**Background**

A components maker wants to sell a finished household product: a robot vacuum cleaner that also mops. The buyers are flat owners with hard floors, some short-pile rugs, pets and low furniture. They want it to run while they are out. The maker has its own production lines and tooling and assembles by hand, so parts should repeat well and go together with simple, straight moves. Planned volume is 60,000 a year. It is a lower-middle-price product, and cost weighs heavily in every choice.

**Goals**

- Vacuum and wet-mop in one pass, including the foot of the walls.
- Hold at least 350 ml of dust and deliver at least 180 ml of water per filling.
- Reach at least 1,000 Pa of suction and run for 60 minutes at full suction.
- Travel at 0.25 m/s or more, and cross 10 mm sills when vacuuming.
- Sense furniture before pushing on it with 6 N. Stop at stairs and when lifted.
- Let the user empty the dust and clear wound-up hair without tools.
- Start from the robot itself or from a phone.

**Constraints**

- No more than 370 mm long and 370 mm wide, 85 mm high, and 3 kg with the water empty.
- It must be able to turn round in a dead end.
- 14.4 V battery supply.
- It charges at 19 V, 0.6 A, from an existing dock with two floor contacts 65 mm apart, and from an adapter with a 5.5 by 2.1 mm plug.
- Household safety rules apply. A child's test finger of 5.6 mm must not reach the fan, even with the dust container out.
- A cover that stays on the robot when opened must bear 10 N at its edge.
- Indoor use, with dust, hair and splashes.

**Design reasoning**

**What the limits ask for**

The robot will weigh about 2.6 kg, and 23.8 N without its tank. If the mass centre then lies some 30 mm ahead of the drive axle and the caster 114 mm ahead, each drive tyre carries 23.8 × 84/114 / 2 = 8.8 N.

The hardest drive case is the 10 mm sill. A 66 mm wheel meets its edge 46° from the vertical, since cos⁻¹(23/33) = 46°. The torque needed is 8.8 N × 33 mm × sin 46° = 0.21 N·m per wheel.

**A round, low body**

| Choice | Taken | Alternative | Why the alternative loses |
|---|---|---|---|
| Plan | Round, 330 mm, axle through the centre | D-shape, 370 mm wide | Its front corners lie 262 mm from the centre, so it needs a 523 mm circle to turn |
| Navigation | Gyroscope, wheel counts, infrared, bumper | Laser turret, about 20 mm high | Under 85 mm the body shrinks to 65 mm. The bin loses 181 × 75 × 11 mm = 149 ml and falls below 350 ml |
| Dust bin | Lifts out through a top lid | Rear drawer | The blower would sit between roller and drawer, with a long dirty duct over it that the user can't reach |
| Water | Flat tank slung under the rear | Tank in the bin's place | It can't vacuum and mop in one pass |

The tank has its price. The rear floor rises from 14 to 26 mm, which costs the bin about 100 ml.

From the nose back come caster, battery, roller, bin and blower. The main board lies over the battery. The 213 g pack sits 71.5 mm ahead of the axle and helps to keep the caster on the floor.

**Wheels that drop but don't float**

Each gear case is itself a swinging arm, pivoted 56 mm ahead of the axle, with 22° of drop. A tension spring pulls with 6.9 N, 46 mm above the pivot. That gives 6.9 × 46/56 = 5.7 N at the tyre, or about 6.3 N with the arm's own weight. This is below 8.8 N on purpose: the body rests on its upper stops and the roller keeps its height. A spring stronger than the load would let the body float.

A 370-size motor drives through 4 × 4 × 3.5 = 56:1. At 85 rpm the robot moves at 0.29 m/s. Rated torque is 0.12 N·m and stall torque 0.6 N·m, so the sill's 0.21 N·m is a short overload. At stall the last gear pair carries 0.6/0.0168 = 36 N, about 31 MPa at the tooth root, which acetal bears, as it yields at about 65 MPa. Grip is the open point: the edge asks for a friction of tan 46° = 1.0, hence the lugged soft tyres.

Ramps lead a sill under the nose, the caster and the roller: 28° on the bumper's lower strip, 25° on the caster fork and 27° on the roller guard. Ribs of 27° also stand ahead of the screw heads under the battery door, at 7.8 mm, and beside roller guard and brush motors, at 9.2 mm, which would otherwise catch a 10 mm sill.

**From the floor to the grille**

Two side brushes sweep to 168 mm from the centre line, 2.5 mm past the bumper. They turn at 123 rpm through 59:1.

The 140 mm roller carries two blades and two bristle strips. It turns at 1,230 rpm through 6.5:1, with 0.042 N·m rated. Its motor pinion is steel, because at 8,000 rpm under load acetal on acetal would wear through. The drive end runs in a bronze bush, the idle end in a ball bearing.

Air passes the roller channel, a rubber flap, the bin, foam, a pleated filter and a duct to a bought 20 W brushless blower. Its 51 mm impeller at 15,000 rpm has a tip speed of 40 m/s. With ρu² = 1,900 Pa and about 0.7 for slip, some 1,300 Pa can be expected before losses in housing, filters and duct.

**Water under the tail**

The tank slides in on four headed bushes and clicks onto two ball plungers. Two spring pins power a 20 ml/min pump in a dry room inside it, and the pump feeds a groove above the cloth. The halves are welded, so a failed pump means a new tank.

A plain cloth would end about 13 mm inside the body's side. A fringe is therefore cut into both its ends, and reaches 168 mm from the centre line, as far as the side brushes.

**Feeling furniture and edges**

The bumper slides 3 mm on four bushes and can yaw, so a knock on one side trips that side's switch. A stainless leaf 0.3 mm thick, with two 28 mm wings, returns it at about 0.8 N/mm. Pressed by 0.2 mm at rest, it gives about 2.6 N at full travel.

Four floor sensors look down near the front rim. Two more sit outside the wheels, 27 mm behind the axle, as the robot would otherwise back off a stair onto someone. In reverse the controller keeps to 0.15 m/s: the robot rolls 7.5 mm in the 0.05 s allowed for reacting and 11 mm while braking at 1 m/s², 19 mm in all. The mop's fringe, bent forward, ends 40 mm behind the axle, 6 mm short of these sensors' windows. A switch on each arm trips when its wheel drops.

There is no bumper behind. At their rated torque the wheels would push backward with 2 × 0.12/0.033 = 7.3 N. In reverse the controller therefore limits each to 0.09 N·m, which gives 2 × 0.09/0.033 = 5.5 N, and takes a stall for contact.

**Materials and processes at 60,000 a year**

| Pieces | Material | Process |
|---|---|---|
| Chassis, shell, panel, lid, bumper, hoods, gear cases, duct, tank | ABS | Injection moulded |
| Trim, button ring | ABS | Moulded, chrome plated |
| Bin, bin cover, windows, light guides | PC | Injection moulded |
| Gears, guide bushes, caster fork, roller caps | Acetal | Injection moulded |
| Roller pinion | 42CrMo4 | Metal injection moulded |
| Tyres; rubber strip | TPE | Overmoulded; moulded |
| Roller core; blades | ABS; TPE | Extruded, cut |
| Axles, caster stem; tank contacts | C10C steel; brass | Cold headed |
| Bumper leaf; charging pads | Stainless 301; brass | Stamped |
| Bin cover seal, fill plug, inlet seal | Silicone | Compression moulded |
| Gaskets, flap, washers, cloth | Foam, rubber, felt, fabric | Die cut |

Moulding asks for draft and even walls: 3 mm on the shell, 2.4 on the chassis and 2 on most inner parts. Where mould halves shut on each other, most faces lean 3°. Motors, blower, pump, pack, switches, pleated filter and bearings are bought.

**Power and wiring**

Work takes about 2.2 A, a jammed roller 6.4 A and all motors stalled 8.8 A. Pack plug, rocker switch and 20 AWG leads bear 10 A, with an 8 A slow fuse between plug and rocker. One seven-core harness with slack serves each wheel arm.

**Assembly and service**

Wheel, brush and roller modules are built first, then dropped into the chassis. Brush drives and roller module are screwed from below; the wheel arms hang on pivot pins. Leads, hoses, springs and the filter's foam tape apart, every piece goes on in one straight move, and of the paired mouldings only arm cases, arm covers and hoods differ from right to left. Blower, duct, board and bin follow. The shell is held 80 mm up while its leads are plugged in. Bumper, battery, guard, brushes and tank come last.

The user frees the roller with two thumb latches and pulls the caster wheel out with its pin. The battery sits behind a door with three screws.

**Check against the brief**

| Target | Verdict |
|---|---|
| 370 mm long and wide, 85 mm high | Met: 332 mm long, 336 mm wide over brush tips and mop fringe, 76.3 mm high |
| 3 kg | Estimated 2.6 kg; to be weighed |
| Turns in a dead end | Met: round, axle at the centre; only soft bristles and the mop's fringe reach further out |
| 350 ml dust | Met: 460 ml less 67 ml for the filter pocket = 393 ml |
| 180 ml water | Estimated 215 of 290 ml; the pump can't reach the rest. To be tested |
| 1,000 Pa | About 1,300 Pa calculated, of which losses may take 300 Pa; to be tested |
| 60 minutes at full suction | 37.4 Wh / 31.7 W = 71 minutes with a new pack; to be tested |
| 0.25 m/s | Met: 0.29 m/s at rated load |
| 10 mm sill | Missed: the bumper's bushes, 8.1 mm above the floor, can catch. Bushes and strip must rise by at least 3 mm, to 8.1 + 3 = 11.1 mm, as soft tyres sink, together with the chassis floor and the bumper leaf above them; the room that this leaves for switches, sensors and drives has to be worked out. Torque suffices, but grip and drag on the skids are to be tested |
| Vacuum and mop in one pass | Met: roller ahead, cloth behind |
| Foot of the walls | Sweeping: 2.5 mm of overreach, to be tested. Mopping: the fringe reaches 168 − 165.5 = 2.5 mm past the bumper too; how well it wipes, with nothing pressing it down, is to be tested |
| Contact under 6 N | Ahead: about 2.6 N plus the switches, to be tested. Backward: the limited torque holds the steady push to 5.5 N, but doesn't soften the first knock. From rest it also lifts the tyres over an edge of only about 1.6 mm, since 8.8 N × 33 mm × sin 18° = 0.09 N·m and 33 × (1 − cos 18°) = 1.6 mm. The robot therefore can't back over a 10 mm sill, but takes it for furniture and must find a way ahead. The first knock, rugs, sills and the wet cloth's drag are to be tested |
| Stops at stairs and when lifted | Ahead: missed. Backward and when lifted: to be tested. Backward, stopping takes 19 of the 27 mm between the rear floor sensors and the axle. Ahead, the same reaction and braking take 15 + 42 = 57 mm from 0.29 m/s, but the front sensors lie only 139 − 114 = 25 mm ahead of the caster, which would drop over the edge. Harder braking and a quicker reaction both have to be worked out: 0.02 s and 2.5 m/s² would take 6 + 17 = 23 mm |
| Emptying and hair without tools | Bin, roller and caster: met. Side brushes and drive wheels: missed, the brushes have one screw each and the wheels are pressed on. The brushes must snap on: a catch that a hand can free has to be worked out within the hub's 5.8 mm of height, and its hold tested. Pull-off wheels need a new axle, a new hub and a wider opening: will the buyer accept thin tweezers instead, as the axle lies behind a 1.5 mm gap? |
| Child's finger | Met: 3.6 mm slots over the fan, 3.2 mm high vents behind, both under 5.6 mm |
| 10 N on the open lid | 10 N × 200 mm over two necks gives about 24 MPa in ABS; to be tested |
| 14.4 V supply, dock and adapter | Supply and adapter met: 14.4 V pack, 0.6 A charger, 5.5 by 2.1 jack. Dock open: the pads are 65 mm apart, but do its contacts reach up to them, 11.2 mm above the floor now and 14.2 mm once the nose is raised? The buyer must say |
| Other safety rules; dust, hair and splashes | To be tested |
| Start from robot or phone | Robot: met, by the button. Phone: Wi-Fi is planned on the main board; the app has yet to be written and tried |
| Cost | Not costed; parts, tools and assembly have to be priced before release |

One more point is open. The pressed cloth takes up to 4 N of the axle's load, so grip is lower when mopping. If the tyres slip in the test, the cloth's pile must be thinner.

**Next steps**

The model that follows doesn't have the raised nose, the snap-on brushes or the pull-off wheels.

1. Work out the stop ahead, then test driving and backing near stairs, straight and aslant; no release before it stops every time.
2. Settle sill, backward contact, wall mopping and brushes; they hold up the release too.
3. Get the buyer's answers on the wheels and the dock's contacts; without a yes they hold it up too.

design.py (build123d, millimetres) builds the pieces and their assembly, and ends with product, the parts list, where each made piece names the folder of its shop programs. Its other words: bodies: what moves as one, the first standing still; joins: how the copies of a body hold; joints: a tree, each at 0 in the pose drawn; stops: copies that meet at the end of a range; couples: gears, screws, belts and cables; followers: pushed along until they touch; rolls: how it runs on the floor; springs: their two ends; cables: drawn only; order: each copy with the way it comes from, and how far; show: about six seconds of the product at work; along: threaded on before the wire is fixed; bends: pressed aside as the other moves; limbs: a latch, tab or flap that bends as part of its piece; yearly: how many are made in a year; spec: the ratings, loads, sizes and flows of such a product; drives: what moves each axis. Part 1 of 4:

FILE: design.py
"""Round robot vacuum and mop. The nose points to +y, the robot's right side to +x, the floor is z = 0."""

import math
from functools import cache

from build123d import *


# ---------------------------------------------------------------- body
R, TOP = 165, 76
SHELL_WALL, WALL, THIN, DRAFT = 3, 2.4, 2, 1  # walls of the shell, of chassis and bumper, of the inner mouldings; usual draft
ROOT = THIN / 2  # radius of the inner mouldings' inside corners
SHUT_OFF = 3  # lean of the edges along which a mould's halves shut on each other
STUB_ROOM = 0.7  # depth of the relief that faces the stub of a gate
FLOOR, REAR_FLOOR = 14, 26  # top of the chassis floor, and of its raised part over the tank
BELLY, REAR_BELLY = FLOOR - WALL, REAR_FLOOR - WALL
STEP_Y, STEP_LEAN = -44, 0.6  # the step between the two floors
SHOULDER, BEVEL_R, BEVEL_Z, RIM_R, RIM_Z = 63, 156.5, 72, 149.4, 75.5  # the two bevels of the rear shell
NOSE_R, NOSE_Z = 155.5, 69  # the shell's wall behind the bumper
SPLIT_Y, SPLIT_ANGLE, SPLIT_GAP = 5, 30, 8  # slanted gaps between shell and bumper
PANEL_R, PANEL_T = 148.5, 2.2
GATE_FLAT = 0.35  # under the panel's edge break
DECK = TOP - PANEL_T
CEILING = DECK - SHELL_WALL
SIDES = (1, -1)  # right, left

# Thread-forming screws: pilot, clearance hole, boss
PILOT, CLEAR, BOSS = 2.3, 3.2, 6.4  # 2.9 mm
SMALL_PILOT, SMALL_CLEAR, SMALL_BOSS = 1.7, 2.5, 5  # 2.2 mm
TINY_PILOT, TINY_BOSS = 1.3, 4.2  # 1.7 mm
HEAD, SMALL_HEAD = (5.5, 2.4), (4.2, 1.8)  # diameter and height of the heads of 2.9 and 2.2 mm
LOCATOR_D, LOCATOR_H, PEG_D = 5, 1.2, 3  # spigots and pegs that hold a module in place on the chassis while it is screwed
SHELL_SCREWS, TOWER_TOP = [(95, 111), (147, -6), (78, -118)], 60
PANEL_SCREWS, CUP_FLOOR = [(38, 134), (67, 66.5), (106, 67), (134, -48), (56, -126)], 67.6

# ---------------------------------------------------------------- top
LID_R, LID_Y, LID_FRONT, LID_CORNER, SEAM = 124.6, 2.5, 60.6, 15, 0.7
LID_OPENS = 100
HINGE_X, HINGE_Y, HINGE_Z, HINGE_D, HINGE_W, HINGE_STUB = 86, 79, 71.45, 4.4, 16, 4  # goosenecks under the panel
NECK_Y, NECK, HEEL = LID_FRONT - 0.4, 4, 26  # a neck's front face, its thickness, and the wedge that spreads its load
CATCH_Y, MAGNET_D = -110, 10
NOTCH_W, NOTCH_BACK_W, NOTCH_Y = 27, 15, -127.5
TRIM = [(45.2, 74.3), (76.5, 124.8), (71.8, 123), (42.5, 80.6)]  # right half: outer corner, tip, tip, inner corner
TRIM_R, TRIM_SUNK, TRIM_T = 19, 1, 1.3
TRIM_GATE = (0, (TRIM[0][1] + TRIM[3][1]) / 2)  # on its back
BUTTON_Y, BUTTON_W, BUTTON_L, BUTTON_R, RING_W = 120, 25, 24, 7, 2
CAP_T, GUIDE_T, RING_FLANGE, BUTTON_TRAVEL, KEY_TRAVEL = 1.4, 1.5, 1.2, 0.6, 0.25
KEY_BODY, KEY_HIGH, KEY_SPRING_D, KEY_SPRING_WIRE, KEY_SPRING_FREE = 3.5, 4.3, 5, 0.3, 6
WIFI_Y, WIFI_ARCS = 92.5, [(2.7, 3.8), (4.9, 6), (7.1, 8.2)]
KEY_BOARD_Z, KEY_BOARD_W, KEY_BOARD_Y, KEY_SCREW = 64.8, 44, (90, 131), (18, 114)

# ---------------------------------------------------------------- rear wall
GRILLE_Z, GRILLE_FOOT, GRILLE_HEAD, GRILLE_SUNK = (29, 57), 90, 70, 0.6  # heights; half widths below and above
VENT_W, VENT_H, VENT_PITCH, VENT_RISE, VENT_ROWS, VENT_OPEN = 7, 3.2, 10.6, 4.2, 6, 62  # holes beyond VENT_OPEN are blind
PATCH_AT, PATCH_W, PATCH_TOP = 118.5, 49, 44  # degrees from the nose
SWITCH_Z, SWITCH_FACE, ROCKER_X, JACK_X, ROCKER_CUT = 35, 158, -8, 11.5, (19, 6.8)  # in the right patch

# ---------------------------------------------------------------- bumper
BUMPER_R, BUMPER_LIP, BUMPER_TRAVEL = 165.5, 156, 3
RIDGE_R, RIDGE_Z, RIDGE_END = (158, 161), 75, 20
WINDOW_Z, WINDOW_END, WINDOW_T = (25.8, 49.5), (36, 56), 2.1  # heights; its ends along y, below and above
FLARE = 1.4  # level edges open by so much toward the nose, for draft
RUBBER_Z, RUBBER_END = (19, 23), 27
BUMPER_FOOT, STRIP_EDGE = 14.6, 13.4  # the seam over the lower strip, and the strip's outer edge
STRIP_Z, STRIP_R, STRIP_SCREW_R, STRIP_SCREWS, LUG_HEIGHT = 9.4, 157.5, 161.6, (22, 52, 80), 7
GUIDES, GUIDE_D, GUIDE_H, GUIDE_FLANGE, YAW_ROOM = [(24, 146), (141.5, 47)], 8, 2.3, 12, 1.1
FINGER_X, FINGER_Y, BUMP_SWITCH, BUMP_SWITCH_Z = 75.5, 130.9, (71, 122), 17
LEAF_T, LEAF_Y, LEAF_Z, LEAF_FLAT, LEAF_WING, LEAF_ANGLE = 0.3, 156.6, (15, 22), 8, 28, 5
LEAF_SCREW_Y, LEAF_SEAT, LEAF_STEM, LEAF_BEND = 147, 25, 10, 1.8

# ---------------------------------------------------------------- sensors, supply and main board
EYES, EYE_R, EYE_Z = (0, 30, -30, 52, -52), 142, 37  # infrared boards, degrees from the nose
EYE_W, EYE_BACK, EYE_FRONT, EYE_NOTCH, EYE_FIN = 22, 15, 5, 46, 2
CLIFFS, CLIFF_R, CLIFF_EAR, CLIFF_SEAT = (17, -17, 56, -56), 145, 7.5, 20
REAR_CLIFFS, REAR_CLIFF_R = (100, -100), 156  # outside the drive wheels and 27 behind their axle
PAD_X, PAD_Y, PAD_W, PAD_T, PAD_TOP, PAD_SCREW_Y, PAD_BEND = 32.5, (100, 124), 14, 0.4, 20, 105.5, 0.6
PACK, BAY_Y, BAY_ROOF = (69, 37, 37), 71.5, 50.5
DOOR_SCREWS = [(0, 45), (20, 97), (-20, 97)]
PLUG_ROOM, CONNECTOR_AT, CONNECTOR = (8, 35, 44.6), (28, 48.6), (9.4, 5.6, 18)  # beside the pack: its lead and plug
BOARD_T, BOARD_Z, BOARD_W, BOARD_Y = 1.6, 57, 108, (56, 126)
BOARD_ON_BAY, BOARD_ON_TOWER = (24, 79), (48, 108)
BOARD_HOLES = [(s * x, y) for x, y in (BOARD_ON_BAY, BOARD_ON_TOWER) for s in SIDES]
SOCKETS = {  # the mouths of the main board's keyed sockets, at its edges
    **{name: (x, BOARD_Y[0]) for name, x in (("left wheel", -43), ("roller", -29.5), ("pump", -21), ("blower", -11.5), ("pack", 1), ("switch", 12.5), ("jack", 22.5), ("right wheel", 43))},
    **{f"{side} {name}": (s * BOARD_W / 2, y) for side, s in zip(("right", "left"), SIDES) for name, y in (("brush", 79), ("floor", 93))},
    **{name: (x, BOARD_Y[1]) for name, x in (("left eyes", -43), ("button", -27), ("pads", 27), ("right eyes", 43))},
}
SOCKET_PEG_D, SOCKET_PEG = 3, (SOCKETS["roller"][0], BOARD_Y[0] + 4.7)  # Molex Micro-Fit 3.0, 43045-0200
KEY_SOCKET, EYE_SOCKET = (-KEY_BOARD_W / 2, 100), (5, -EYE_BACK)

# ---------------------------------------------------------------- motors and switches
WHEEL_MOTOR = dict(d=24.4, body=30.8, cap=3, boss=6.4, boss_h=1.5, screws=8.5, thread=3, pitch=0.5, flat=2.2, tabs=4.5, shaft=2, front=7, back=37.6)  # RF-370
BRUSH_MOTOR_SIZE = dict(d=32, body=19.5, cap=2.5, boss=6.4, boss_h=1.5, screws=8.5, thread=2.5, pitch=0.45, flat=2.2, tabs=2.5, shaft=2, front=6.3, back=2.5)  # RF-500
ROLLER_MOTOR_SIZE = dict(d=27.7, body=37.8, cap=5.5, boss=10, boss_h=2, screws=8, thread=2.5, pitch=0.45, flat=7.7, tabs=5, shaft=2.3, front=12, back=2.9)  # RS-385
SHAFT_FLAT, MOTOR_TAPPED = 0.5, 3.6
SWITCH_HINGE, SWITCH_HOLE, SWITCH_T = (-5.4, 5.3, 2.9), 3.25, 5.8

# ---------------------------------------------------------------- gears: teeth and module
FINE, COARSE = 0.5, 0.8
PINION, WHEEL48, WHEEL60 = 12, 48, 60
AXLE_TEETH, BRUSH_TEETH, ROLLER_TEETH, ROLLER_PINION = 42, 44, 26, 20
SHIFT, GEAR_FACE, GEAR_STEP, GEAR_PIN, GEAR_BORE = 0.3, 3, 3.5, 2, 2.2
GEAR_LEVEL = THIN + 0.6  # the first wheel, over the motor's face
PIN_FLOOR, ARM_PINS, BRUSH_PINS = 0.9, (0.9, 2), (0.9, 2.5)  # the floor of a pin's hole; where the first and second pins stand
ARM_PIN_L, PIN_L, PIN_PLAY = 14, 12, 0.15
BRUSH_GEAR_TOP = GEAR_LEVEL + 2 * GEAR_STEP + 0.1

# ---------------------------------------------------------------- wheel modules
WHEEL_D, WHEEL_W, TRACK, RIM_D, LUGS, LUG_H = 66, 16, 220, 58, 24, 1.5
AXLE_Z = WHEEL_D / 2
ARM_X, ARM_DEPTH, ARM_RISE, ARM_END_R, ARM_MOTOR_R = 119.5, 15, 13, 21, 15
PIVOT_Y, PIVOT_Z, PIVOT_D, PIVOT_LUGS, ARM_DROP = 56, 20, 3, (101, 135.3), 22
PIVOT_BORE, PIVOT_L = PIVOT_D + 0.1, 40
AXLE_D, AXLE_KNURL, AXLE_HEX, AXLE_HEAD, AXLE_BOSS, HUB_GRIP = 5, 4, 8, 2.8, (-7.5, 9.2), 6
ARM_SECOND = COARSE * (PINION + AXLE_TEETH) / 2  # the shafts, along the train from the axle
FINE_STAGE = FINE * (PINION + WHEEL48) / 2
ARM_FIRST, ARM_MOTOR = ARM_SECOND + FINE_STAGE, ARM_SECOND + 2 * FINE_STAGE
ARM_PIVOT, ARM_SCREWS = (PIVOT_Y, PIVOT_Z - AXLE_Z), [(-20.4, 7.4), (-5.6, -21), (33.1, 25.5), (44.7, -7.1)]  # from the axle
HORN, POST_Y, POST_Z = (44, 66), -34.5, 68
# Each spring pulls with 0.2 N/mm x 25 + 1.8 N of initial tension = 6.9 N, and bears 6.3 N at the tyre (7.6 at the rated drive torque, 3.5 hanging).
# A tyre carries 8.8 N without the tank, so the body rides on the hoods' stops. The free length counts between the same points as the fitted one.
SPRING_D, SPRING_WIRE, SPRING_COILS, SPRING_FREE = 6.5, 0.7, 62, 47.5
MUDGUARD_R, MUDGUARD_ARC, SPLASH_Y, SPLASH_Z = (34.6, 36.2), (-10, 40), (23.5, 37.8), (59.5, 26.5)  # on the arm; walls over and under it, on shell and chassis
LIFT_SWITCH, STOP_PEG, STOP_PEG_D = (26, FLOOR + 6.3), 14, 5  # where they lie when the wheel hangs
HOOD_X, HOOD_Y, HOOD_TOP, HOOD_SCREWS = (98, 122.3), (-39.5, 20), 69.5, [(95, 34), (125, -32.5)]
WHEEL_HOLE_X, WHEEL_HOLE_Y, ARM_HOLE_Y = (100.2, 137.3), 36.5, -27

# ---------------------------------------------------------------- caster
CASTER_Y, CASTER_TRAIL, CASTER_D, CASTER_W, CASTER_WELL, CASTER_ROOF = 120, 6, 20, 14, 41, 30
STEM_D, STEM_FOOT, STEM_GUIDE, FORK_D, FORK_TOP = 4, 22, 40, 36, 24
SKID_Z, CASTER_PIN, CASTER_THROAT = 3.2, (3, 18), 2.6
CASTER_SEAT, JAW_T, JAW_ROOT = CASTER_PIN[0] + 0.04, 2, 17  # the pin's seat, and the spring jaw ahead of it
STEM_GROOVE = (STEM_GUIDE + 0.2, STEM_GUIDE + 0.85)
STEM_SECTION = [(0, STEM_FOOT - 1.2), (3.2, STEM_FOOT - 1.2), (3.5, STEM_FOOT - 0.9), (3.5, STEM_FOOT), (STEM_D / 2, STEM_FOOT),
                (STEM_D / 2, STEM_GUIDE + 2.2), (STEM_D / 2 - 0.3, STEM_GUIDE + 2.5), (0, STEM_GUIDE + 2.5)]

# ---------------------------------------------------------------- side brushes
BRUSH_AT, BRUSH_REACH, BRUSH_TRAIN = (98, 88), 70, 40  # the tips sweep 2.5 past the bumper's side and 36 past its front quarter
BRUSH_DEPTH, BRUSH_CASE_R, BRUSH_JOURNAL, BRUSH_SQUARE = 13.5, 15.3, 8, 5
BRUSH_FACE = FLOOR + THIN + BRUSH_DEPTH  # height of the motor's face
BRUSH_SECOND = FINE * (PINION + BRUSH_TEETH) / 2
BRUSH_FIRST, BRUSH_MOTOR = BRUSH_SECOND + FINE_STAGE, BRUSH_SECOND + 2 * FINE_STAGE
BRUSH_SCREWS = [(8, 17), (8, -17), (33, 17)]
HUB_D, HUB_Z, HUB_SEAT, HUB_ARM = 24, (3.8, 9.6), 7, 13
TUFTS = 2
TUFT_Z, TUFT_DROOP, TUFT_BEND, TUFT_ROOT = 6.4, 9, 4.7, (3, 1.8)  # the floor bends the bristles up

# ---------------------------------------------------------------- roller
ROLLER_Y, ROLLER_D, ROLLER_L, CORE_D, CORE_BORE, ROLLER_PLUG = 10, 38, 140, 22, 10, 5.6
ROLLER_Z, PLUG_END = ROLLER_D / 2, -11.2
BLADE_R, BRISTLE_R = ROLLER_Z, ROLLER_Z + 0.6  # the blades skim the floor; the bristles bend on it
CHANNEL_R, CHANNEL_X, BLOCK_X, BLOCK = 22, (-76.5, 74), (74.3, 80.3), 13
ROLLER_DEPTH, ROLLER_JOURNAL, ROLLER_EARS, ROLLER_EAR_Z = 12.3, 8, 26.5, 20
ROLLER_FIRST = COARSE * (ROLLER_PINION + ROLLER_TEETH) / 2
ROLLER_MOTOR = ROLLER_FIRST + FINE * (PINION + WHEEL60) / 2
ROLLER_SCREWS = [(x, s * y) for x, y in ((-2.2, 14.8), (ROLLER_MOTOR + 2, 14.4)) for s in SIDES]
ROLLER_MOUNTS = [(ROLLER_EAR_Z - ROLLER_Z, s * ROLLER_EARS) for s in SIDES]
CORE_L = ROLLER_L - 2 * THIN
HOUSING_SCREWS, HOOKS = (60, 27.5), (42, 26.5)  # along x, and to each side of the roller
HOOK_W, HOOK_T, HOOK_ARM, CATCH = 8, 1.6, 19, 0.7
THROAT_W, THROAT_BACK, INLET_W, INLET_Y = 60, -33, 48, (-29.5, -18.5)
GUARD_LOW, GUARD_MOUTH, GUARD_SPREAD, GUARD_EDGE, GUARD_SKIDS = 4, 14.3, 21, 24, (14, HOOKS[0], 66)

# ---------------------------------------------------------------- bin and blower
BIN_W, BIN_Y, BIN_CORNER, BIN_RIM, BIN_WALL, BIN_SLANT = 181, (-90, -15), 20, 67, 1.6, 61  # the slanted front is z = y + BIN_SLANT
BIN_GATE, BIN_EDGE = (0, sum(BIN_Y) / 2), 1.2  # the edge's radius leaves the outlet gasket its land
WELL_FOOT, HANDLE_X, HANDLE_Y, HANDLE_Z = 48, 58, -44, 71.1
FILTER, FILTER_Z, FILTER_SEAT, FOAM_T, FILTER_TAPE = (106, 27, 10), 45.5, -73.5, 4, (3, 8)  # the cassette, and the foam tape round it
FILTER_ROOM = (FILTER[0] + 4, FILTER[1] + 4)  # squeezes the tape by a third
COVER_HINGE, COVER_LUG_X, COVER_LUG_W, COVER_OPENS = (-90.8, 69.6), 63.5, 4, 180
COVER_SPIGOT, COVER_SPIGOT_H, SEAL_LIP = 3.4, 3.5, 1.3  # the spigot and the seal's free lip lie so far inside the bin's outer face
LATCH_L, LATCH_W, LATCH_OFF, LATCH_TAB, LATCH_OPENS, CATCH_RIBS = 12, 14, 2.5, 6, 6, (4, -4)
FLAP_T, FLAP_ROOT, FLAP_OPENS = 0.5, -9, 50  # the draught lifts the flap about its glued edge
OUTLET_W, OUTLET_Z, GASKET_T, GASKET_GAP, INLET_GAP = 54, (55, 63), 3, 2.1, 2
FAN_Y, FAN_R, FAN_Z, FAN_INLET, FAN_EAR_X = -126.5, 31, (27, 51), 28, 40
FAN_SEAT, FAN_SPIGOT, FAN_RUBBER = FAN_Z[1] - THIN - GASKET_GAP, 5.6, 2.5
DUCT_MOUTH, DUCT_UNDER = BIN_Y[0] + 0.1 - GASKET_GAP, FAN_Z[1] + GASKET_GAP
FLANGE_W, FLANGE_Z, FLANGE_PROP_Y = FILTER_ROOM[0] + 10, (26.7, 66.7), -95.3
FAN_SLOT, FAN_BAR = 3.6, 1.2  # the grille over the impeller stops a child's finger of 5.6

# ---------------------------------------------------------------- tank
TANK_R, TANK_Y, TANK_FRONT, TANK_CORNER, TANK_WALL = 176, 25, -45.4, 14, 1.8
BULGE_R, BULGE_Y = 45, -119.5
# The pile is 1 thicker when loose, so that it takes some of the axle's load: up to 4 N before the wheels leave their stops
CLOTH_T, TANK_Z = 3, (5, 23.2)  # the cloth is drawn pressed
FRINGE_X, FRINGE_Y, STRAND = 168, (-57.5, -61.5, -65.5, -69.5), 3  # its strands wipe the foot of the walls, 2.5 past the bumper's side
WELD_H, WELD_W = 0.4, 0.7  # the energy director
NOSE_RAMP_W, NOSE_RAMP = 274, [(-44.6, 5), (-36, 10.8), (-36, 9), (-46, 1.6), (-47.6, 1.6), (-47.8, CLOTH_T), (-47.8, 5)]  # leads an edge under the cloth
PIN_STROKE, PIN_PRESSED, CONTACT_HEAD = 1.2, 0.8, 0.8  # the spring pins, with the tank home
FILL_Y, FILL_D, TAB, BREATHER = -150, 12, (34, 17), (62, -132)
STUD_X, STUD_Y, PUMP_ROOM, CONTACT = 97, (-68, -88), (36, -104), (24, -99)
CONTACT_SECTION = [(0, CONTACT_HEAD), (2.3, CONTACT_HEAD), (2.5, 0.6), (2.5, 0), (1.25, 0), (1.25, -5.2), (1, -5.5), (0, -5.5)]
DETENT, BALL_D, BALL_Z, DIMPLE_ANGLE = (112, -79), 5, 24.7, 35
PUMP_AT, SPIGOT, PUMP_INLET_Z, PUMP_OUTLET_Z = (-8, -88), (14, -81), 8.6, 16
TAPE, TAPE_AT = (70, 16, 0.8), [(90, -60), (45, -112)]

# ---------------------------------------------------------------- ribs on the right half of the chassis
RIB_T, RIB_H = 1.6, 4.2
FLOOR_RIBS = [
    [(48, 94), BOARD_ON_TOWER, SHELL_SCREWS[0], (112, 101)], [(110, 66), (132, 66)], [(147, -38), SHELL_SCREWS[1], (147, 20)],
    [(138, -48), (STUD_X, -48), (STUD_X, STUD_Y[0]), (STUD_X, STUD_Y[1]), SHELL_SCREWS[2], (FAN_EAR_X, FAN_Y), (FAN_EAR_X, -151)],
    [(STUD_X, STUD_Y[0]), (128, -68)], [(STUD_X, STUD_Y[1]), (118, -100)], [(86, -130), SHELL_SCREWS[2], (62, FLANGE_PROP_Y), (FAN_EAR_X, FLANGE_PROP_Y), (FAN_EAR_X, FAN_Y)],
]


# ================================================================ sketches and features
def rect(x0, x1, y0, y1, r=0):
    with BuildSketch() as s:
        with Locations(((x0 + x1) / 2, (y0 + y1) / 2)):
            RectangleRounded(abs(x1 - x0), abs(y1 - y0), r) if r else Rectangle(abs(x1 - x0), abs(y1 - y0))
    return s.sketch


def oblong(w, h, r=0, at=(0, 0)):
    return rect(at[0] - w / 2, at[0] + w / 2, at[1] - h / 2, at[1] + h / 2, r)


def disc(d, *centres):
    with BuildSketch() as s:
        with Locations(*(centres or [(0, 0)])):
            Circle(d / 2)
    return s.sketch


def poly(*corners):
    area = sum(a[0] * b[1] - a[1] * b[0] for a, b in zip(corners, corners[1:] + corners[:1]))
    with BuildSketch() as s:
        Polygon(*(corners if area > 0 else corners[::-1]), align=None)
    return s.sketch


def hexagon(flats):
    with BuildSketch() as s:
        RegularPolygon(flats / 2, 6, major_radius=False)
    return s.sketch


def rounded(outline, r, *near):
    """The outline with its corners nearest to the given points rounded."""
    with BuildSketch() as s:
        add(outline)
        fillet([s.vertices().sort_by_distance((*p, 0))[0] for p in near], r)
    return s.sketch


def polar(r, angle, centre=(0, 0)):
    return centre[0] + r * math.cos(math.radians(angle)), centre[1] + r * math.sin(math.radians(angle))


def turned_about(point, centre, angle):
    dx, dy = point[0] - centre[0], point[1] - centre[1]
    return polar(math.hypot(dx, dy), math.degrees(math.atan2(dy, dx)) + angle, centre)


def belt(a, ra, b, rb):
    """Two circles and the tangents between them."""
    way = math.degrees(math.atan2(b[1] - a[1], b[0] - a[0]))
    spread = math.degrees(math.acos((ra - rb) / math.dist(a, b)))
    with BuildSketch() as s:
        with BuildLine():
            back = ThreePointArc(polar(ra, way + spread, a), polar(ra, way + 180, a), polar(ra, way - spread, a))
            front = ThreePointArc(polar(rb, way - spread, b), polar(rb, way, b), polar(rb, way + spread, b))
            Line(back @ 1, front @ 0)
            Line(front @ 1, back @ 0)
        make_face()
    return s.sketch


def both(*points):
    """Each point on the right and on the left."""
    return [(s * p[0], *p[1:]) for p in points for s in SIDES]


def around(r, azimuth, z=0):
    """A place at so many degrees from the nose toward the right; its y points outward."""
    return Location((*polar(r, 90 - azimuth), z), (0, 0, -azimuth))


def pad(outline, z0, z1, draft=0, mode=Mode.ADD, plane=Plane.XY, r=0):
    """Extrudes a sketch from z0 to z1; with draft it narrows toward z1, and r rounds the edges there."""
    way = (0, 0, abs(z1 - z0))
    solids = [Solid.extrude_taper(f, way, draft) if draft else Solid.extrude(f, way) for f in outline.faces()]
    if r:
        solids = [solid.fillet(r, solid.faces().sort_by(Axis.Z)[-1].edges()) for solid in solids]
    add([plane.offset(z0).location * (solid if z1 > z0 else solid.mirror(Plane.XY)) for solid in solids], mode=mode)


def pocket(outline, z0, z1, draft=0, plane=Plane.XY, r=0):
    pad(outline, z0, z1, draft, Mode.SUBTRACT, plane, r)


def keep(outline, z0, z1, draft=0, plane=Plane.XY):
    pad(outline, z0, z1, draft, Mode.INTERSECT, plane)


def inside_corners(part, longer=0):
    """The edges, over a given length, along which two faces meet in a sharp inside corner."""
    sides = {}
    for face in part.faces():
        for edge in face.edges().filter_by(lambda e: e.length > longer):
            sides.setdefault(edge, []).append(face.normal_at(edge @ 0.5))
    return ShapeList(edge for edge, (a, *other) in sides.items() for b in other if a.get_angle(b) > 30 and part.is_inside(edge @ 0.5 + (a - b) * 0.05))


def spin(section, mode=Mode.ADD, arc=360, r=0, at=()):
    """Revolves a section, given as (radius, z) corners, about z; r rounds the corners named in at."""
    outline = rounded(poly(*section), r, *at) if r else poly(*section)
    add(Solid.revolve(Plane.XZ * outline.face(), arc, Axis.Z), mode=mode)


def ring(r0, r1, z0, z1, mode=Mode.ADD):
    spin([(r0, z0), (r1, z0), (r1, z1), (r0, z1)], mode)


def screw_boss(z0, z1, d=BOSS, hole=PILOT, floor=1):
    """A boss from a wall's face at z0 to z1; its pilot hole goes on a little into the wall."""
    pad(disc(d), z0, z1, 0.6)
    pocket(disc(hole), z1, z0 - math.copysign(floor, z1 - z0), 0.55)


def tower(face, z1, bore, head, hole, wall=WALL):
    """A hollow post on a wall's face, cored through that wall up to a head with a hole."""
    up = math.copysign(1, z1 - face)
    pad(disc(bore + 3.6), face, z1, 0.7)
    pocket(disc(bore), face - up * wall, z1 - up * head, 0.7)
    pocket(disc(hole), z1, z1 - up * head, 0.55 if head > WALL else 0)


def located_boss(d, top):
    """A boss for a screw from below; its spigot drops into a seat in the chassis."""
    pad(disc(d), top, FLOOR + 9.6, 0.6)
    pad(disc(LOCATOR_D), FLOOR, FLOOR - LOCATOR_H, 12)
    pocket(disc(PILOT), FLOOR - LOCATOR_H, FLOOR + 8, 0.55)


def mirrored(right):
    with BuildPart() as left:
        add(right)
        mirror(about=Plane.YZ, mode=Mode.REPLACE)
    return left.part


SIDE_VIEW, FRONT_VIEW = Plane.YZ, Plane.XZ  # sketches in (y, z), extruded along +x; in (x, z), extruded along -y


# ================================================================ shell, panel and lid
def behind_split(shift=0):
    """All that lies behind the slanted ends of the rear shell."""
    edge = [(x, SPLIT_Y + shift + (R - x) * math.tan(math.radians(SPLIT_ANGLE))) for x in (R + 15, R - 25)]
    return poly(*edge, *[(-x, y) for x, y in edge[::-1]], (-R - 15, -R - 15), (R + 15, -R - 15))


def rear_wall(t):
    """The rear wall and its first bevel, t inside their outer face, as (radius, z)."""
    return [(R - t, FLOOR), (R - 0.8 - t, SHOULDER - 0.4 * t), (BEVEL_R - 0.6 * t, BEVEL_Z - 0.85 * t)]


def shell_body(t=0):
    """The shell's outside, or the room that lies t inside it."""
    rear_top = [(RIM_R + 2, DECK - t), (0, DECK - t)] if t else [(RIM_R, RIM_Z), (0, RIM_Z)]
    nose_top = [(RIM_R + 0.9 - 0.42 * t, DECK - t), (0, DECK - t)] if t else rear_top
    nose_wall = [(NOSE_R - t, FLOOR), (NOSE_R - 0.9 - t, NOSE_Z - 0.4 * t)]
    with BuildPart() as body:
        spin([(0, FLOOR), *rear_wall(t), *rear_top], r=t / 2, at=[rear_wall(t)[1]])
        keep(behind_split(-1.15 * t), FLOOR, TOP, 0.6)
        if t == SHELL_WALL:  # where the slanted ends meet the rear wall
            creases = body.edges().filter_by(lambda e: e.geom_type in (GeomType.BSPLINE, GeomType.HYPERBOLA))
            fillet(creases.filter_by_position(Axis.Z, FLOOR, NOSE_Z), t / 2)
        spin([(0, FLOOR), *nose_wall, *nose_top], r=t / 2, at=[nose_wall[1], nose_top[0]])
    return body.part


def grille_field(grow=0):
    low, high = GRILLE_Z[0] - grow, GRILLE_Z[1] + grow
    right = [(GRILLE_FOOT - 5 + grow, low), (GRILLE_FOOT + grow, low + 7), (GRILLE_HEAD + grow, high)]
    return poly(*right, *[(-x, z) for x, z in right[::-1]])


def vents(through):
    """The staggered ovals of the grille, open or blind."""
    spots = []
    for row in range(VENT_ROWS):
        z = sum(GRILLE_Z) / 2 + (row - (VENT_ROWS - 1) / 2) * VENT_RISE
        reach = GRILLE_HEAD - VENT_W + (GRILLE_Z[1] - z) * 0.85
        spots += [(x, z) for k in range(-9, 9) if abs(x := (k + row % 2 / 2) * VENT_PITCH) < reach and (abs(x) < VENT_OPEN) == through]
    with BuildSketch() as s:
        with Locations(*spots):
            Ellipse(VENT_W / 2, VENT_H / 2)
    return s.sketch


def rear_skin(outline, depth):
    """What an outline, seen from behind, takes off the rear wall down to a depth."""
    with BuildPart() as skin:
        pad(outline, R / 2, R + 5, plane=FRONT_VIEW)
        spin([(0, FLOOR), *rear_wall(depth)[:2], (0, SHOULDER)], Mode.SUBTRACT)
    return skin.part


def patch_outline(grow=0):
    half, top = PATCH_W / 2 + grow, PATCH_TOP + grow
    foot = half + (top - REAR_FLOOR) * math.tan(math.radians(SHUT_OFF))  # its sides lean
    return rounded(poly((-foot, REAR_FLOOR), (foot, REAR_FLOOR), (half, top), (-half, top)), 3, (half, top), (-half, top))


def well_plans(grow=0):
    """The well for the bin, and the bay for its latch."""
    x, rear, front = BIN_W / 2 + 1.2 + grow, BIN_Y[0] - 3.8 - grow, BIN_Y[1] + 1.2 + grow
    well = rounded(rounded(rect(-x, x, rear, front), BIN_CORNER + grow, *both((x, rear))), 8 + grow, *both((x, front)))
    return well, oblong(LATCH_W + 8 + 2 * grow, 2 * (LATCH_OFF + 4.6 + grow), 1.5 + grow, (0, BIN_Y[1]))


def well_notch():
    return oblong(FLANGE_W + 4.4, 12, at=(0, DUCT_MOUTH))


def eye_notch():
    return oblong(EYE_W + 2.5, 13)


def eye_places(z=0):
    return [around(EYE_R, a, z) for a in (*EYES, -PATCH_AT)]


def eye_holders():
    """Two cheeks clock each infrared board by its edges; the fin between them keeps the lamp's light from the receiver."""
    cheek, reach = EYE_W / 2 - 0.2 + EYE_FIN / 2, R - EYE_R - 7
    with BuildPart() as fins:
        with Locations(*eye_places()):
            for x in (cheek, -cheek):
                pad(rect(x - EYE_FIN / 2, x + EYE_FIN / 2, -3, reach), CEILING, EYE_Z - 0.5, 0.55)
            pad(rect(-EYE_FIN / 2, EYE_FIN / 2, 2.6, reach), CEILING, EYE_Z + BOARD_T, 0.55)
        add(shell_body(0.8), mode=Mode.INTERSECT)
    return fins.part


def make_shell():
    with BuildPart() as shell:
        add(shell_body())
        fillet(inside_corners(shell.part, 20), SHELL_WALL / 2)  # where the slanted ends meet the nose
        pocket(disc(2 * PANEL_R + 0.6), DECK, TOP)  # seat of the panel
        add(shell_body(SHELL_WALL), mode=Mode.SUBTRACT)
        pocket(step_section(WALL), -R, R, plane=SIDE_VIEW)  # over the tank
        with Locations(*[around(0, s * PATCH_AT) for s in SIDES]):
            pocket(patch_outline(), -R + 12, -R - 2, plane=FRONT_VIEW)
        with Locations(*[around(NOSE_R, a) for a in EYES]):  # notches for the infrared boards, the leaf and the fingers
            pocket(eye_notch(), FLOOR, EYE_NOTCH, SHUT_OFF)
        add(eye_holders())
        for plan in well_plans(THIN):
            pad(plan, CEILING, WELL_FOOT, 0.6)
        for plan in well_plans():
            pocket(plan, DECK, WELL_FOOT, 0.6)
        pocket(well_notch(), WELL_FOOT, BIN_RIM + 0.5, SHUT_OFF)
        with Locations(*both(((HOOD_X[0] + ARM_X) / 2, SPLASH_Y[0]))):  # close the wheel hoods in front
            pad(oblong(ARM_X - HOOD_X[0] - 1, RIB_T + 0.2), CEILING, SPLASH_Z[0], 0.6)
        pocket(rect(-KEY_BOARD_W / 2 - 1, KEY_BOARD_W / 2 + 1, KEY_BOARD_Y[0] - 1, KEY_BOARD_Y[1] + 4, 3), CEILING, DECK)
        with Locations(*both((HINGE_X, HINGE_Y))):  # bearings and slots for the lid's goosenecks
            half, neck = HINGE_W / 2 + 0.5, NECK_Y - NECK - HINGE_Y
            pad(oblong(HINGE_W + 2 * HINGE_STUB + 4, HINGE_D + 4), CEILING, CEILING - 3.8, DRAFT)
            pad(rect(-half - THIN, half + THIN, neck - HEEL - 0.5 - THIN, neck - 0.8), CEILING, CEILING - 1.6)
            pocket(rect(-half, half, neck - HEEL - 0.5, neck), DECK, DECK - 2.6)
            pocket(oblong(HINGE_W + 2 * HINGE_STUB + 0.4, HINGE_D + 0.25), DECK, HINGE_Z)
            pocket(disc(HINGE_D + 0.25, (0, HINGE_Z)), -HINGE_W / 2 - HINGE_STUB - 0.2, HINGE_W / 2 + HINGE_STUB + 0.2, plane=SIDE_VIEW)
            pocket(rect(-half, half, neck - 0.8, 7.5), DECK, CEILING - 4, 0.6)
        with Locations((0, LID_Y - LID_R)):  # lets a fingertip under the lid
            pad(oblong(NOTCH_W, 12, 3), CEILING, CEILING - THIN)
            pocket(oblong(NOTCH_W - 4, 8.4, 2), DECK, CEILING, 10)
        with Locations((0, CATCH_Y)):
            pad(disc(MAGNET_D + 3.6), CEILING, DECK - 4.8)
            pocket(disc(MAGNET_D + 0.1), DECK, DECK - 3)
        with Locations(*both(*SHELL_SCREWS)):
            screw_boss(CEILING, TOWER_TOP, floor=0.6)
        with Locations(*both(*PANEL_SCREWS)):
            tower(CEILING, CUP_FLOOR - THIN, SMALL_BOSS + 0.6, THIN, SMALL_CLEAR, SHELL_WALL)
        with Locations(*eye_places()):
            tower(CEILING, EYE_Z + BOARD_T, 3.6, 7, SMALL_PILOT, SHELL_WALL)
        add(rear_skin(grille_field(), GRILLE_SUNK), mode=Mode.SUBTRACT)
        add(rear_skin(vents(False), GRILLE_SUNK + 0.6), mode=Mode.SUBTRACT)
        pocket(vents(True), R - 20, R + 5, plane=FRONT_VIEW)
    return shell.part


def lid_outline(grow=0):
    front, r = LID_FRONT + grow, LID_R + grow
    return rounded(disc(2 * r, (0, LID_Y)) & rect(-R, R, -R, front), LID_CORNER + grow, *both((r, front)))


def trim_outline(grow=0):
    (ox, oy), tip, inner_tip, (ix, iy) = TRIM
    right = [(ox + grow / 2, oy - grow), (tip[0] + 1.6 * grow, tip[1] + 1.6 * grow), (inner_tip[0] - grow, inner_tip[1] + grow), (ix - grow / 2, iy + grow)]
    return rounded(poly(*right, *[(-x, y) for x, y in right[::-1]]), TRIM_R, *both(right[0], right[3]))


def button_outline(grow=0, y=0):
    return oblong(BUTTON_W + 2 * grow, BUTTON_L + 2 * grow, BUTTON_R + grow, (0, y))


def wifi_symbol(grow=0, y=0):
    fan = poly((0, y - 1.4 * grow), (10, y + 10 - 1.4 * grow), (-10, y + 10 - 1.4 * grow))
    arcs = [(disc(2 * (r1 + grow), (0, y)) - disc(2 * (r0 - grow), (0, y))) & fan for r0, r1 in WIFI_ARCS]
    return disc(1.7 + 2 * grow, (0, y + 0.75)) + arcs


def make_panel():
    def notch(z, inset):
        rim, back = LID_Y - LID_R + 3, NOTCH_Y + inset
        corners = [(NOTCH_W / 2 + 2 - inset, rim), (NOTCH_BACK_W / 2 - inset / 2, back)]
        return Plane.XY.offset(z) * poly(*corners, *[(-x, y) for x, y in corners[::-1]])

    with BuildPart() as panel:
        spin([(0, DECK), (PANEL_R, DECK), (PANEL_R, TOP - 0.4), (PANEL_R - 0.4, TOP), (0, TOP)])
        pocket(rect(PANEL_R - GATE_FLAT, R, -R, R), DECK, TOP)  # keeps the gate's stub clear of the shell
        pocket(lid_outline(SEAM), DECK, TOP)
        chamfer(panel.faces().sort_by(Axis.Z)[-1].inner_wires().edges(), 0.3)
        loft([notch(TOP, 0), notch(DECK, 1.2)], mode=Mode.SUBTRACT)
        pocket(trim_outline(0.1), TOP, TOP - TRIM_SUNK)
        pocket(disc(4, TRIM_GATE), DECK, TOP)  # takes the stub of the trim's gate
        pocket(button_outline(0.1, BUTTON_Y), DECK, TOP)
        pocket(wifi_symbol(0.05, WIFI_Y), DECK, TOP)
        with Locations(*both(*PANEL_SCREWS)):
            screw_boss(DECK, CUP_FLOOR, SMALL_BOSS, SMALL_PILOT, 0.5)
        with Locations(*both(KEY_SCREW)):
            screw_boss(DECK, KEY_BOARD_Z + BOARD_T, SMALL_BOSS, SMALL_PILOT, 0.5)
    return panel.part


def gooseneck():
    """An arc about the hinge, and the spoke that meets the panel's underside when the lid is open."""
    axis, inner, spoke = (HINGE_Y, HINGE_Z), HINGE_Y - NECK_Y, DECK - HINGE_Z
    far = inner + NECK
    arm = [(HINGE_Y, HINGE_Z + HINGE_D / 2), (HINGE_Y - 5, HINGE_Z + spoke), (HINGE_Y - far - 1, HINGE_Z + spoke),
           (HINGE_Y - far - 1, HINGE_Z - HINGE_D / 2), (HINGE_Y, HINGE_Z - HINGE_D / 2)]
    sector = poly(axis, polar(2 * far, 180, axis), polar(2 * far, 230, axis), polar(2 * far, 180 + LID_OPENS, axis))
    arc = (disc(2 * far, axis) - disc(2 * inner, axis)) & sector
    back, inside = NECK_Y - NECK, DECK + 1
    heel = poly((NECK_Y, HINGE_Z), (NECK_Y, inside), (back - HEEL, inside), (back - HEEL, DECK - 0.4), (back, HINGE_Z))
    return arc + (poly(*[turned_about(p, axis, LID_OPENS) for p in arm]) & disc(2 * far, axis)) + heel


def hinge_arm():
    outer = HINGE_X + HINGE_W / 2
    with BuildPart() as arm:
        pad(gooseneck(), outer - HINGE_W, outer, 0.6, plane=SIDE_VIEW)
        pad(disc(HINGE_D + 0.2, (HINGE_Y, HINGE_Z)), outer - HINGE_W, outer + HINGE_STUB, 0.55, plane=SIDE_VIEW)
        pocket(hinge_arm_draft(), -R, 0, plane=FRONT_VIEW)
    return arm.part


def hinge_arm_draft():
    """What lies inboard of the right gooseneck, seen from behind."""
    inner = HINGE_X - HINGE_W / 2
    return poly((0, DECK), (inner, DECK), (inner + 0.4, DECK - 28), (0, DECK - 28))


def make_lid():
    with BuildPart() as lid:
        pad(lid_outline(), DECK, TOP)
        chamfer(lid.faces().sort_by(Axis.Z)[-1].edges(), 0.3)
        add([hinge_arm(), mirrored(hinge_arm())])
        pocket(disc(MAGNET_D + 0.1, (0, CATCH_Y)), DECK, DECK + 1)
    return lid.part


def make_trim():
    with BuildPart() as trim:
        pad(trim_outline(), 0, TRIM_T)
    return trim.part


def make_button_ring():
    with BuildPart() as bezel:
        pad(button_outline(), 0, PANEL_T + 0.3)
        chamfer(bezel.faces().sort_by(Axis.Z)[-1].edges(), 0.3)
        pad(button_outline(1.5), 0, -RING_FLANGE)
        pocket(button_outline(-RING_W), -RING_FLANGE, PANEL_T + 0.3)
    return bezel.part


def power_symbol(grow=0):
    """The window through which the lamp under the button shines."""
    gap = poly((0, 0), polar(9, 56 + 10 * grow), polar(9, 124 - 10 * grow))
    return (disc(10.6 + 2 * grow) - disc(8.2 - 2 * grow) - gap) + rect(-0.6 - grow, 0.6 + grow, -0.6 - grow, 5 + grow, 0.5)


def make_button_cap():
    foot = -RING_FLANGE - 1.2
    with BuildPart() as cap:
        pad(button_outline(-RING_W - 0.2), -RING_FLANGE, PANEL_T, 0.5)
        pad(button_outline(-RING_W + 1), foot, -RING_FLANGE)  # flange under the ring
        pocket(button_outline(-RING_W - 0.2 - CAP_T), foot, PANEL_T - CAP_T, DRAFT)
        pocket(power_symbol(0.05), PANEL_T - CAP_T, PANEL_T)
    return cap.part


def make_button_guide():
    under, key = PANEL_T - CAP_T, KEY_BOARD_Z + BOARD_T + KEY_HIGH + BUTTON_TRAVEL - KEY_TRAVEL - DECK
    with BuildPart() as guide:
        pad(disc(14), under, under - GUIDE_T)
        pad(power_symbol(), under, PANEL_T)
        pad(disc(3), under - GUIDE_T, key, DRAFT)  # pushes the key, after some free travel
    return guide.part


def button_spring_ends():
    """It stands on the key's body and bears under the light guide."""
    return KEY_BOARD_Z + BOARD_T + KEY_BODY, TOP - CAP_T - GUIDE_T


def make_button_spring():
    low, high = button_spring_ends()
    with BuildPart() as spring:
        ring(KEY_SPRING_D / 2 - KEY_SPRING_WIRE, KEY_SPRING_D / 2, 0, high - low)
    return spring.part


def make_wifi_guide():
    with BuildPart() as guide:
        pad(rect(-8, 8, -2, 10, 2), 0, -1.8)
        pad(wifi_symbol(), 0, PANEL_T)
        pad(disc(3, (0, 5)), -1.8, -6, DRAFT)  # reaches down to the lamp
    return guide.part


def patch_plate():
    """A piece of the rear wall, turned to the nose, with a flange that lies behind its notch."""
    def band(t0, t1):
        return [*rear_wall(t0)[:2], *rear_wall(t1)[1::-1]]

    with BuildPart() as flange:
        spin(band(SHELL_WALL + 0.1, SHELL_WALL + 1.3))
        keep(patch_outline(2.5), 0, -R, plane=FRONT_VIEW)
    with BuildPart() as plate:
        spin(band(0, SHELL_WALL + 0.1))
        keep(patch_outline(-0.1), 0, -R, plane=FRONT_VIEW)
        add(flange.part)
        root = R - SHELL_WALL - 0.5
        spin([(root, REAR_FLOOR), (R, REAR_FLOOR), (R, REAR_FLOOR + (R - root) * math.tan(math.radians(DRAFT)))], Mode.SUBTRACT)  # draft of its foot
    return plate.part


def make_side_window():
    with BuildPart() as window:
        add(patch_plate())
        pocket(rect(-PATCH_W / 2 + 2, PATCH_W / 2 - 2, REAR_FLOOR + 1.6, PATCH_TOP - 2), 0, -R + SHELL_WALL + 0.7, plane=FRONT_VIEW)
    return window.part


def switch_recess(grow=0):
    return oblong(39 + 2 * grow, 13 + 2 * grow, 2 + grow, (0, SWITCH_Z))


def make_switch_panel():
    with BuildPart() as panel:
        add(patch_plate())
        pad(switch_recess(1.6), -SWITCH_FACE - 4, -SWITCH_FACE + 1.6, DRAFT, plane=FRONT_VIEW)
        pocket(switch_recess(), -R, -SWITCH_FACE, DRAFT, plane=FRONT_VIEW)
        pocket(oblong(*ROCKER_CUT, at=(ROCKER_X, SWITCH_Z)) + disc(8.2, (JACK_X, SWITCH_Z)), -R, 0, plane=FRONT_VIEW)  # slim KCD1 rocker; M8 jack
    return panel.part


# ================================================================ bumper
def window_end(grow=0):
    """The window seen from the side."""
    (low, high), (foot, head) = WINDOW_Z, WINDOW_END
    corners = (foot - grow, low - grow), (R + 5, low - grow - FLARE), (R + 5, high + grow + FLARE), (head - 6 - grow, high + grow)
    return rounded(poly(*corners), 22, (head, high))


def bumper_band(r0, r1, side_view):
    with BuildPart() as band:
        ring(r0, r1, 0, TOP + 1)
        keep(side_view, -R - 5, R + 5, plane=SIDE_VIEW)
    return band.part


def strip_screw_places(z=0):
    return [around(STRIP_SCREW_R, s * a, z) for a in STRIP_SCREWS for s in SIDES]


def rubber_foot():
    low, high = RUBBER_Z
    return [(BUMPER_R + 0.3, high), (BUMPER_R - 0.8, high - 0.2), (BUMPER_R - 0.8, low + 0.2), (BUMPER_R + 0.3, low)]


def make_bumper():
    foot, inside, seat = BUMPER_FOOT, BUMPER_R - WALL, BUMPER_R - WINDOW_T
    with BuildPart() as ridge:
        spin([(RIDGE_R[0] - 0.2, RIDGE_Z - 2.4), (RIDGE_R[1], RIDGE_Z - 2.4), (RIDGE_R[1], RIDGE_Z - 0.6), (RIDGE_R[0] + 0.3, RIDGE_Z)])
        pocket(behind_split(RIDGE_END - SPLIT_Y - 2), 0, TOP)
    with BuildPart() as lugs:  # for the lower strip's screws
        with Locations(*[p.position for p in strip_screw_places()]):
            pad(belt((0, 0), 2.5, (0, 22), 3), foot, foot + LUG_HEIGHT)
        keep(disc(2 * inside + 1), 0, TOP)
        pocket(poly((0, foot + LUG_HEIGHT - 1.7), (R, foot + LUG_HEIGHT), (0, TOP)), -R, R, plane=SIDE_VIEW)
    with BuildPart() as groove:
        spin(rubber_foot())
        keep(rect(-2 * R, 2 * R, RUBBER_END, 2 * R), 0, TOP)
    with BuildPart() as bumper:
        spin([(BUMPER_R, foot), (BUMPER_R, SHOULDER), (RIDGE_R[1] + 1, BEVEL_Z), (RIDGE_R[1] - 0.5, DECK), (RIDGE_R[0], DECK), (BUMPER_LIP, DECK - 0.2),
              (BUMPER_LIP, BEVEL_Z), (RIDGE_R[1] - 1.6, BEVEL_Z - 0.8), (inside, SHOULDER - 0.5), (inside, foot)])
        pocket(behind_split(SPLIT_GAP), 0, TOP)
        add([ridge.part, lugs.part])
        add(bumper_band(seat - THIN, seat, window_end(1.8)))  # wall behind the window
        add(bumper_band(seat, R + 5, window_end(0.1)), mode=Mode.SUBTRACT)
        add(groove.part, mode=Mode.SUBTRACT)
        pocket(rect(-2.5, 2.5, WINDOW_Z[1], WINDOW_Z[1] + FLARE + STUB_ROOM), -seat, -R - 5, plane=FRONT_VIEW)  # takes the stub of the window's gate
        for a in EYES:  # an opening for each lamp and each receiver; the bar between them stops the window's reflection
            for s in SIDES:
                pocket(rect(*[polar(seat - 1, 90 - a - s * b)[0] for b in (0.6, 4.4)], EYE_Z - 1, EYE_Z + 8, 2), -R / 3, -R, plane=FRONT_VIEW)
        reach = math.sqrt(inside**2 - (FINGER_X - 1.3) ** 2) + 0.1
        with Locations(*both((FINGER_X, 0))):  # fingers that press the bump switches
            pad(oblong(2.6, 3.4, at=(0, BUMP_SWITCH_Z + 2.4)), -reach, -FINGER_Y, 0.6, plane=FRONT_VIEW)
        with Locations(*strip_screw_places()):
            pocket(disc(SMALL_PILOT), foot, foot + LUG_HEIGHT, 0.55)
    return bumper.part


def make_front_window():
    with BuildPart() as window:
        add(bumper_band(BUMPER_R - WINDOW_T + 0.05, BUMPER_R, window_end()))
    return window.part


def make_rubber_strip():
    low, high = RUBBER_Z
    start = math.degrees(math.asin((RUBBER_END + 0.2) / (BUMPER_R - 0.8)))
    with BuildPart() as strip:
        with Locations(Rot(0, 0, start)):
            spin([*rubber_foot(), (BUMPER_R + 1, low + 1), (BUMPER_R + 1, high - 1)], arc=180 - 2 * start)
    return strip.part

def strip_step():
    """The inner face of the lower strip's raised rim, as (radius, z); the chassis passes over what lies inside it."""
    return (NOSE_R + BUMPER_TRAVEL + 0.2, STRIP_Z + THIN), (NOSE_R + BUMPER_TRAVEL + 0.4, BUMPER_FOOT)


def make_lower_strip():
    """Its underside is a ramp of 28 degrees that lifts the nose onto a sill, with the screws sunk in it"""
    top, slot = STRIP_Z + THIN, GUIDE_D / 2 + 0.35
    with BuildPart() as strip:
        with Locations(*both(*GUIDES)):
            pad(rect(-8.5, 8.5, -7.5, 30, 3), STRIP_Z, top)
        keep(disc(2 * STRIP_R + 0.6), STRIP_Z, top)
        spin([(STRIP_R, STRIP_Z), (STRIP_R + 0.5, STRIP_Z), (BUMPER_R, STRIP_EDGE), (BUMPER_R, BUMPER_FOOT), *strip_step()[::-1], (STRIP_R, top)])
        pocket(behind_split(SPLIT_GAP), 0, TOP)
        for guide, room in zip(GUIDES, (YAW_ROOM, 0)):  # the slots' ends stop the bumper both ways; the front ones let it yaw
            with Locations(*both(guide)):
                pocket(rect(-slot - room, slot + room, -GUIDE_D / 2, GUIDE_D / 2 + BUMPER_TRAVEL, GUIDE_D / 2 - 0.1), STRIP_Z, top)
        with Locations(*strip_screw_places()):
            pocket(disc(SMALL_CLEAR), STRIP_Z, BUMPER_FOOT)
            pocket(disc(4.6), STRIP_Z, STRIP_EDGE, DRAFT)
    return strip.part


def make_guide_bush():
    foot = -GUIDE_H - 1.2
    with BuildPart() as bush:
        spin([(SMALL_CLEAR / 2, 0), (GUIDE_D / 2, 0), (GUIDE_D / 2, -GUIDE_H), (GUIDE_FLANGE / 2 - 0.3, -GUIDE_H), (GUIDE_FLANGE / 2, -GUIDE_H - 0.3),
              (GUIDE_FLANGE / 2, -GUIDE_H - 0.6), (GUIDE_D / 2, foot), (2.4, foot), (2.4, -1.6), (SMALL_CLEAR / 2, -1.6)])
    return bush.part


def bent_strip(t, r, *corners):
    """Section of a strip of thickness t along a middle line, bent to the inner radius r."""
    with BuildSketch() as s:
        with BuildLine():
            FilletPolyline(*corners, radius=r + t / 2)
        trace(line_width=t)
    return s.sketch


def make_leaf():
    y, tip = LEAF_Y + LEAF_T / 2, polar(LEAF_WING, LEAF_ANGLE, (LEAF_FLAT, LEAF_Y + LEAF_T / 2))
    with BuildPart() as leaf:
        pad(bent_strip(LEAF_T, LEAF_BEND, (-tip[0], tip[1]), (-LEAF_FLAT, y), (LEAF_FLAT, y), tip), *LEAF_Z)
        stem = bent_strip(LEAF_T, LEAF_BEND, (y, LEAF_Z[1]), (y, LEAF_SEAT + LEAF_T / 2), (LEAF_SCREW_Y - 5, LEAF_SEAT + LEAF_T / 2))
        pad(stem, -LEAF_STEM / 2, LEAF_STEM / 2, plane=SIDE_VIEW)
        pocket(disc(CLEAR, (0, LEAF_SCREW_Y)), LEAF_SEAT, LEAF_SEAT + LEAF_T)
    return leaf.part


# ================================================================ water tank
def tank_plans(t=0):
    """The tank's segment and its bulge, t inside their outline."""
    segment = disc(2 * (TANK_R - t), (0, TANK_Y)) & rect(-R, R, -R, TANK_FRONT - t)
    return rounded(segment, TANK_CORNER - t, *both((R, TANK_FRONT))), disc(2 * (BULGE_R - t), (0, BULGE_Y))


def tank_body(t=0):
    with BuildPart() as body:
        for plan in tank_plans(t):
            with BuildPart():
                pad(plan, TANK_Z[0], TANK_Z[1] - t, 1.5)
                if not t:
                    fillet(faces().sort_by(Axis.Z)[-1].edges(), 1)
    return body.part


def tank_outline(t=0):
    segment, bulge = tank_plans(t)
    return segment + bulge


def tab_outline(grow=0, y=0):
    return oblong(TAB[0] + 2 * grow, TAB[1] + 2 * grow, TAB[1] / 2 - 2.5 + grow, (0, y))


def tank_mouth():
    """What is cut off the front round the mouth of each channel, seen from the side."""
    low, top = TANK_Z
    return poly((TANK_FRONT, low), (0, low), (0, top), (TANK_FRONT - (top - low) * math.tan(math.radians(SHUT_OFF)), top))


def make_tank_top():
    low, top = TANK_Z
    roof, front = top - TANK_WALL, TANK_FRONT - TANK_WALL / 2
    with BuildPart() as tank:
        add(tank_body())
        add(tank_body(TANK_WALL), mode=Mode.SUBTRACT)
        pad(rect(-PUMP_ROOM[0], PUMP_ROOM[0], PUMP_ROOM[1], front), roof, low, 0.6)  # dry room for the pump
        pocket(rect(1.4 - PUMP_ROOM[0], PUMP_ROOM[0] - 1.4, PUMP_ROOM[1] + 1.4, TANK_FRONT - TANK_WALL - 0.1), low, roof, 0.6)
        with Locations(*both((STUD_X, 0))):  # dry channels whose slotted roofs hang on the guide bushes
            pad(rect(-8.6, 8.6, STUD_Y[1] - 8.6, front), roof, low, 0.6)
            pocket(rect(-7.2, 7.2, STUD_Y[1] - 7.2, TANK_FRONT + 2), low, roof, 0.6)
        fillet(inside_corners(tank.part), TANK_WALL / 2)
        pocket(oblong(8, 6, at=(PUMP_AT[0], PUMP_ROOM[1])), low, 2 * PUMP_INLET_Z - low, DRAFT)
        with Locations(*both((STUD_X, 0))):
            pocket(tank_mouth(), -8.6, 8.6, plane=SIDE_VIEW)
            pocket(belt((0, STUD_Y[1] + 0.15), GUIDE_D / 2 + 0.15, (0, TANK_FRONT), GUIDE_D / 2 + 0.15), roof - 1, top)
        with Locations(*both(CONTACT)):  # the contacts lie flush with the roof
            pad(disc(8), roof, roof - 2.6, DRAFT)
            spin([(0, top), (2.6, top), (2.6, top - CONTACT_HEAD), (1.23, top - CONTACT_HEAD), (1.23, roof - 3), (0, roof - 3)], Mode.SUBTRACT)
        with Locations(*both((CONTACT[0], TANK_FRONT))):  # ramps that push the spring pins in
            pocket(poly((1, top - PIN_PRESSED - 0.4), (1, top), (-6, top)), -3, 3, plane=SIDE_VIEW)
        with Locations(*both(DETENT)):  # dimples, into which the ball plungers click
            slope = math.radians(DIMPLE_ANGLE)
            apex = BALL_Z - BALL_D / 2 / math.cos(slope)
            pad(disc(8), roof, roof - 1.2, DRAFT)
            spin([(0, top), ((top - apex) / math.tan(slope), top), (0.5, apex + 0.5 * math.tan(slope)), (0, apex + 0.5 * math.tan(slope))], Mode.SUBTRACT)
        pad(tab_outline(4, FILL_Y), roof, roof - 2, DRAFT)
        pocket(tab_outline(2.4, FILL_Y), top, top - 2, 10)
        pocket(disc(FILL_D, (0, FILL_Y)), roof - 2, top)
        with Locations(*both(BREATHER)):
            spin([(0, top), (2.6, top), (2, top - 0.7), (0.6, top - 0.7), (0.6, roof), (0, roof)], Mode.SUBTRACT)
        pocket(rect(-R, R, -R - 5, 0), low, low + WELD_H)  # the walls stand on the base's energy director
    return tank.part


def pump_screw_points():
    return [(PUMP_AT[0] + s * 11, PUMP_AT[1] + 20) for s in SIDES]


def energy_director():
    """A ridge under the middle of every wall: round the water, the pump's room and both channels."""
    low, top, half = TANK_Z[0], TANK_Z[0] + WELD_H, WELD_W / 2
    flank, middle = math.degrees(math.atan((half - 0.05) / WELD_H)), TANK_WALL / 2

    def rooms(grow):
        x, y = PUMP_ROOM[0] - 0.8 + grow, PUMP_ROOM[1] + 0.8 - grow
        front = TANK_FRONT - middle + grow if grow < 0 else 0
        return [rect(-x, x, y, front), *[rect(s * STUD_X - 7.8 - grow, s * STUD_X + 7.8 + grow, STUD_Y[1] - 7.8 - grow, 0) for s in SIDES]]

    with BuildPart() as water:
        for plan in tank_plans(middle + half):
            pad(plan, low, top, -flank)
        for room in rooms(half):
            pocket(room, low, top, flank)
    with BuildPart() as ridge:
        for plan in tank_plans(middle - half):
            pad(plan, low, top, flank)
        add(water.part, mode=Mode.SUBTRACT)
        for room in rooms(-half):
            pocket(room, low, top, -flank)
    return ridge.part
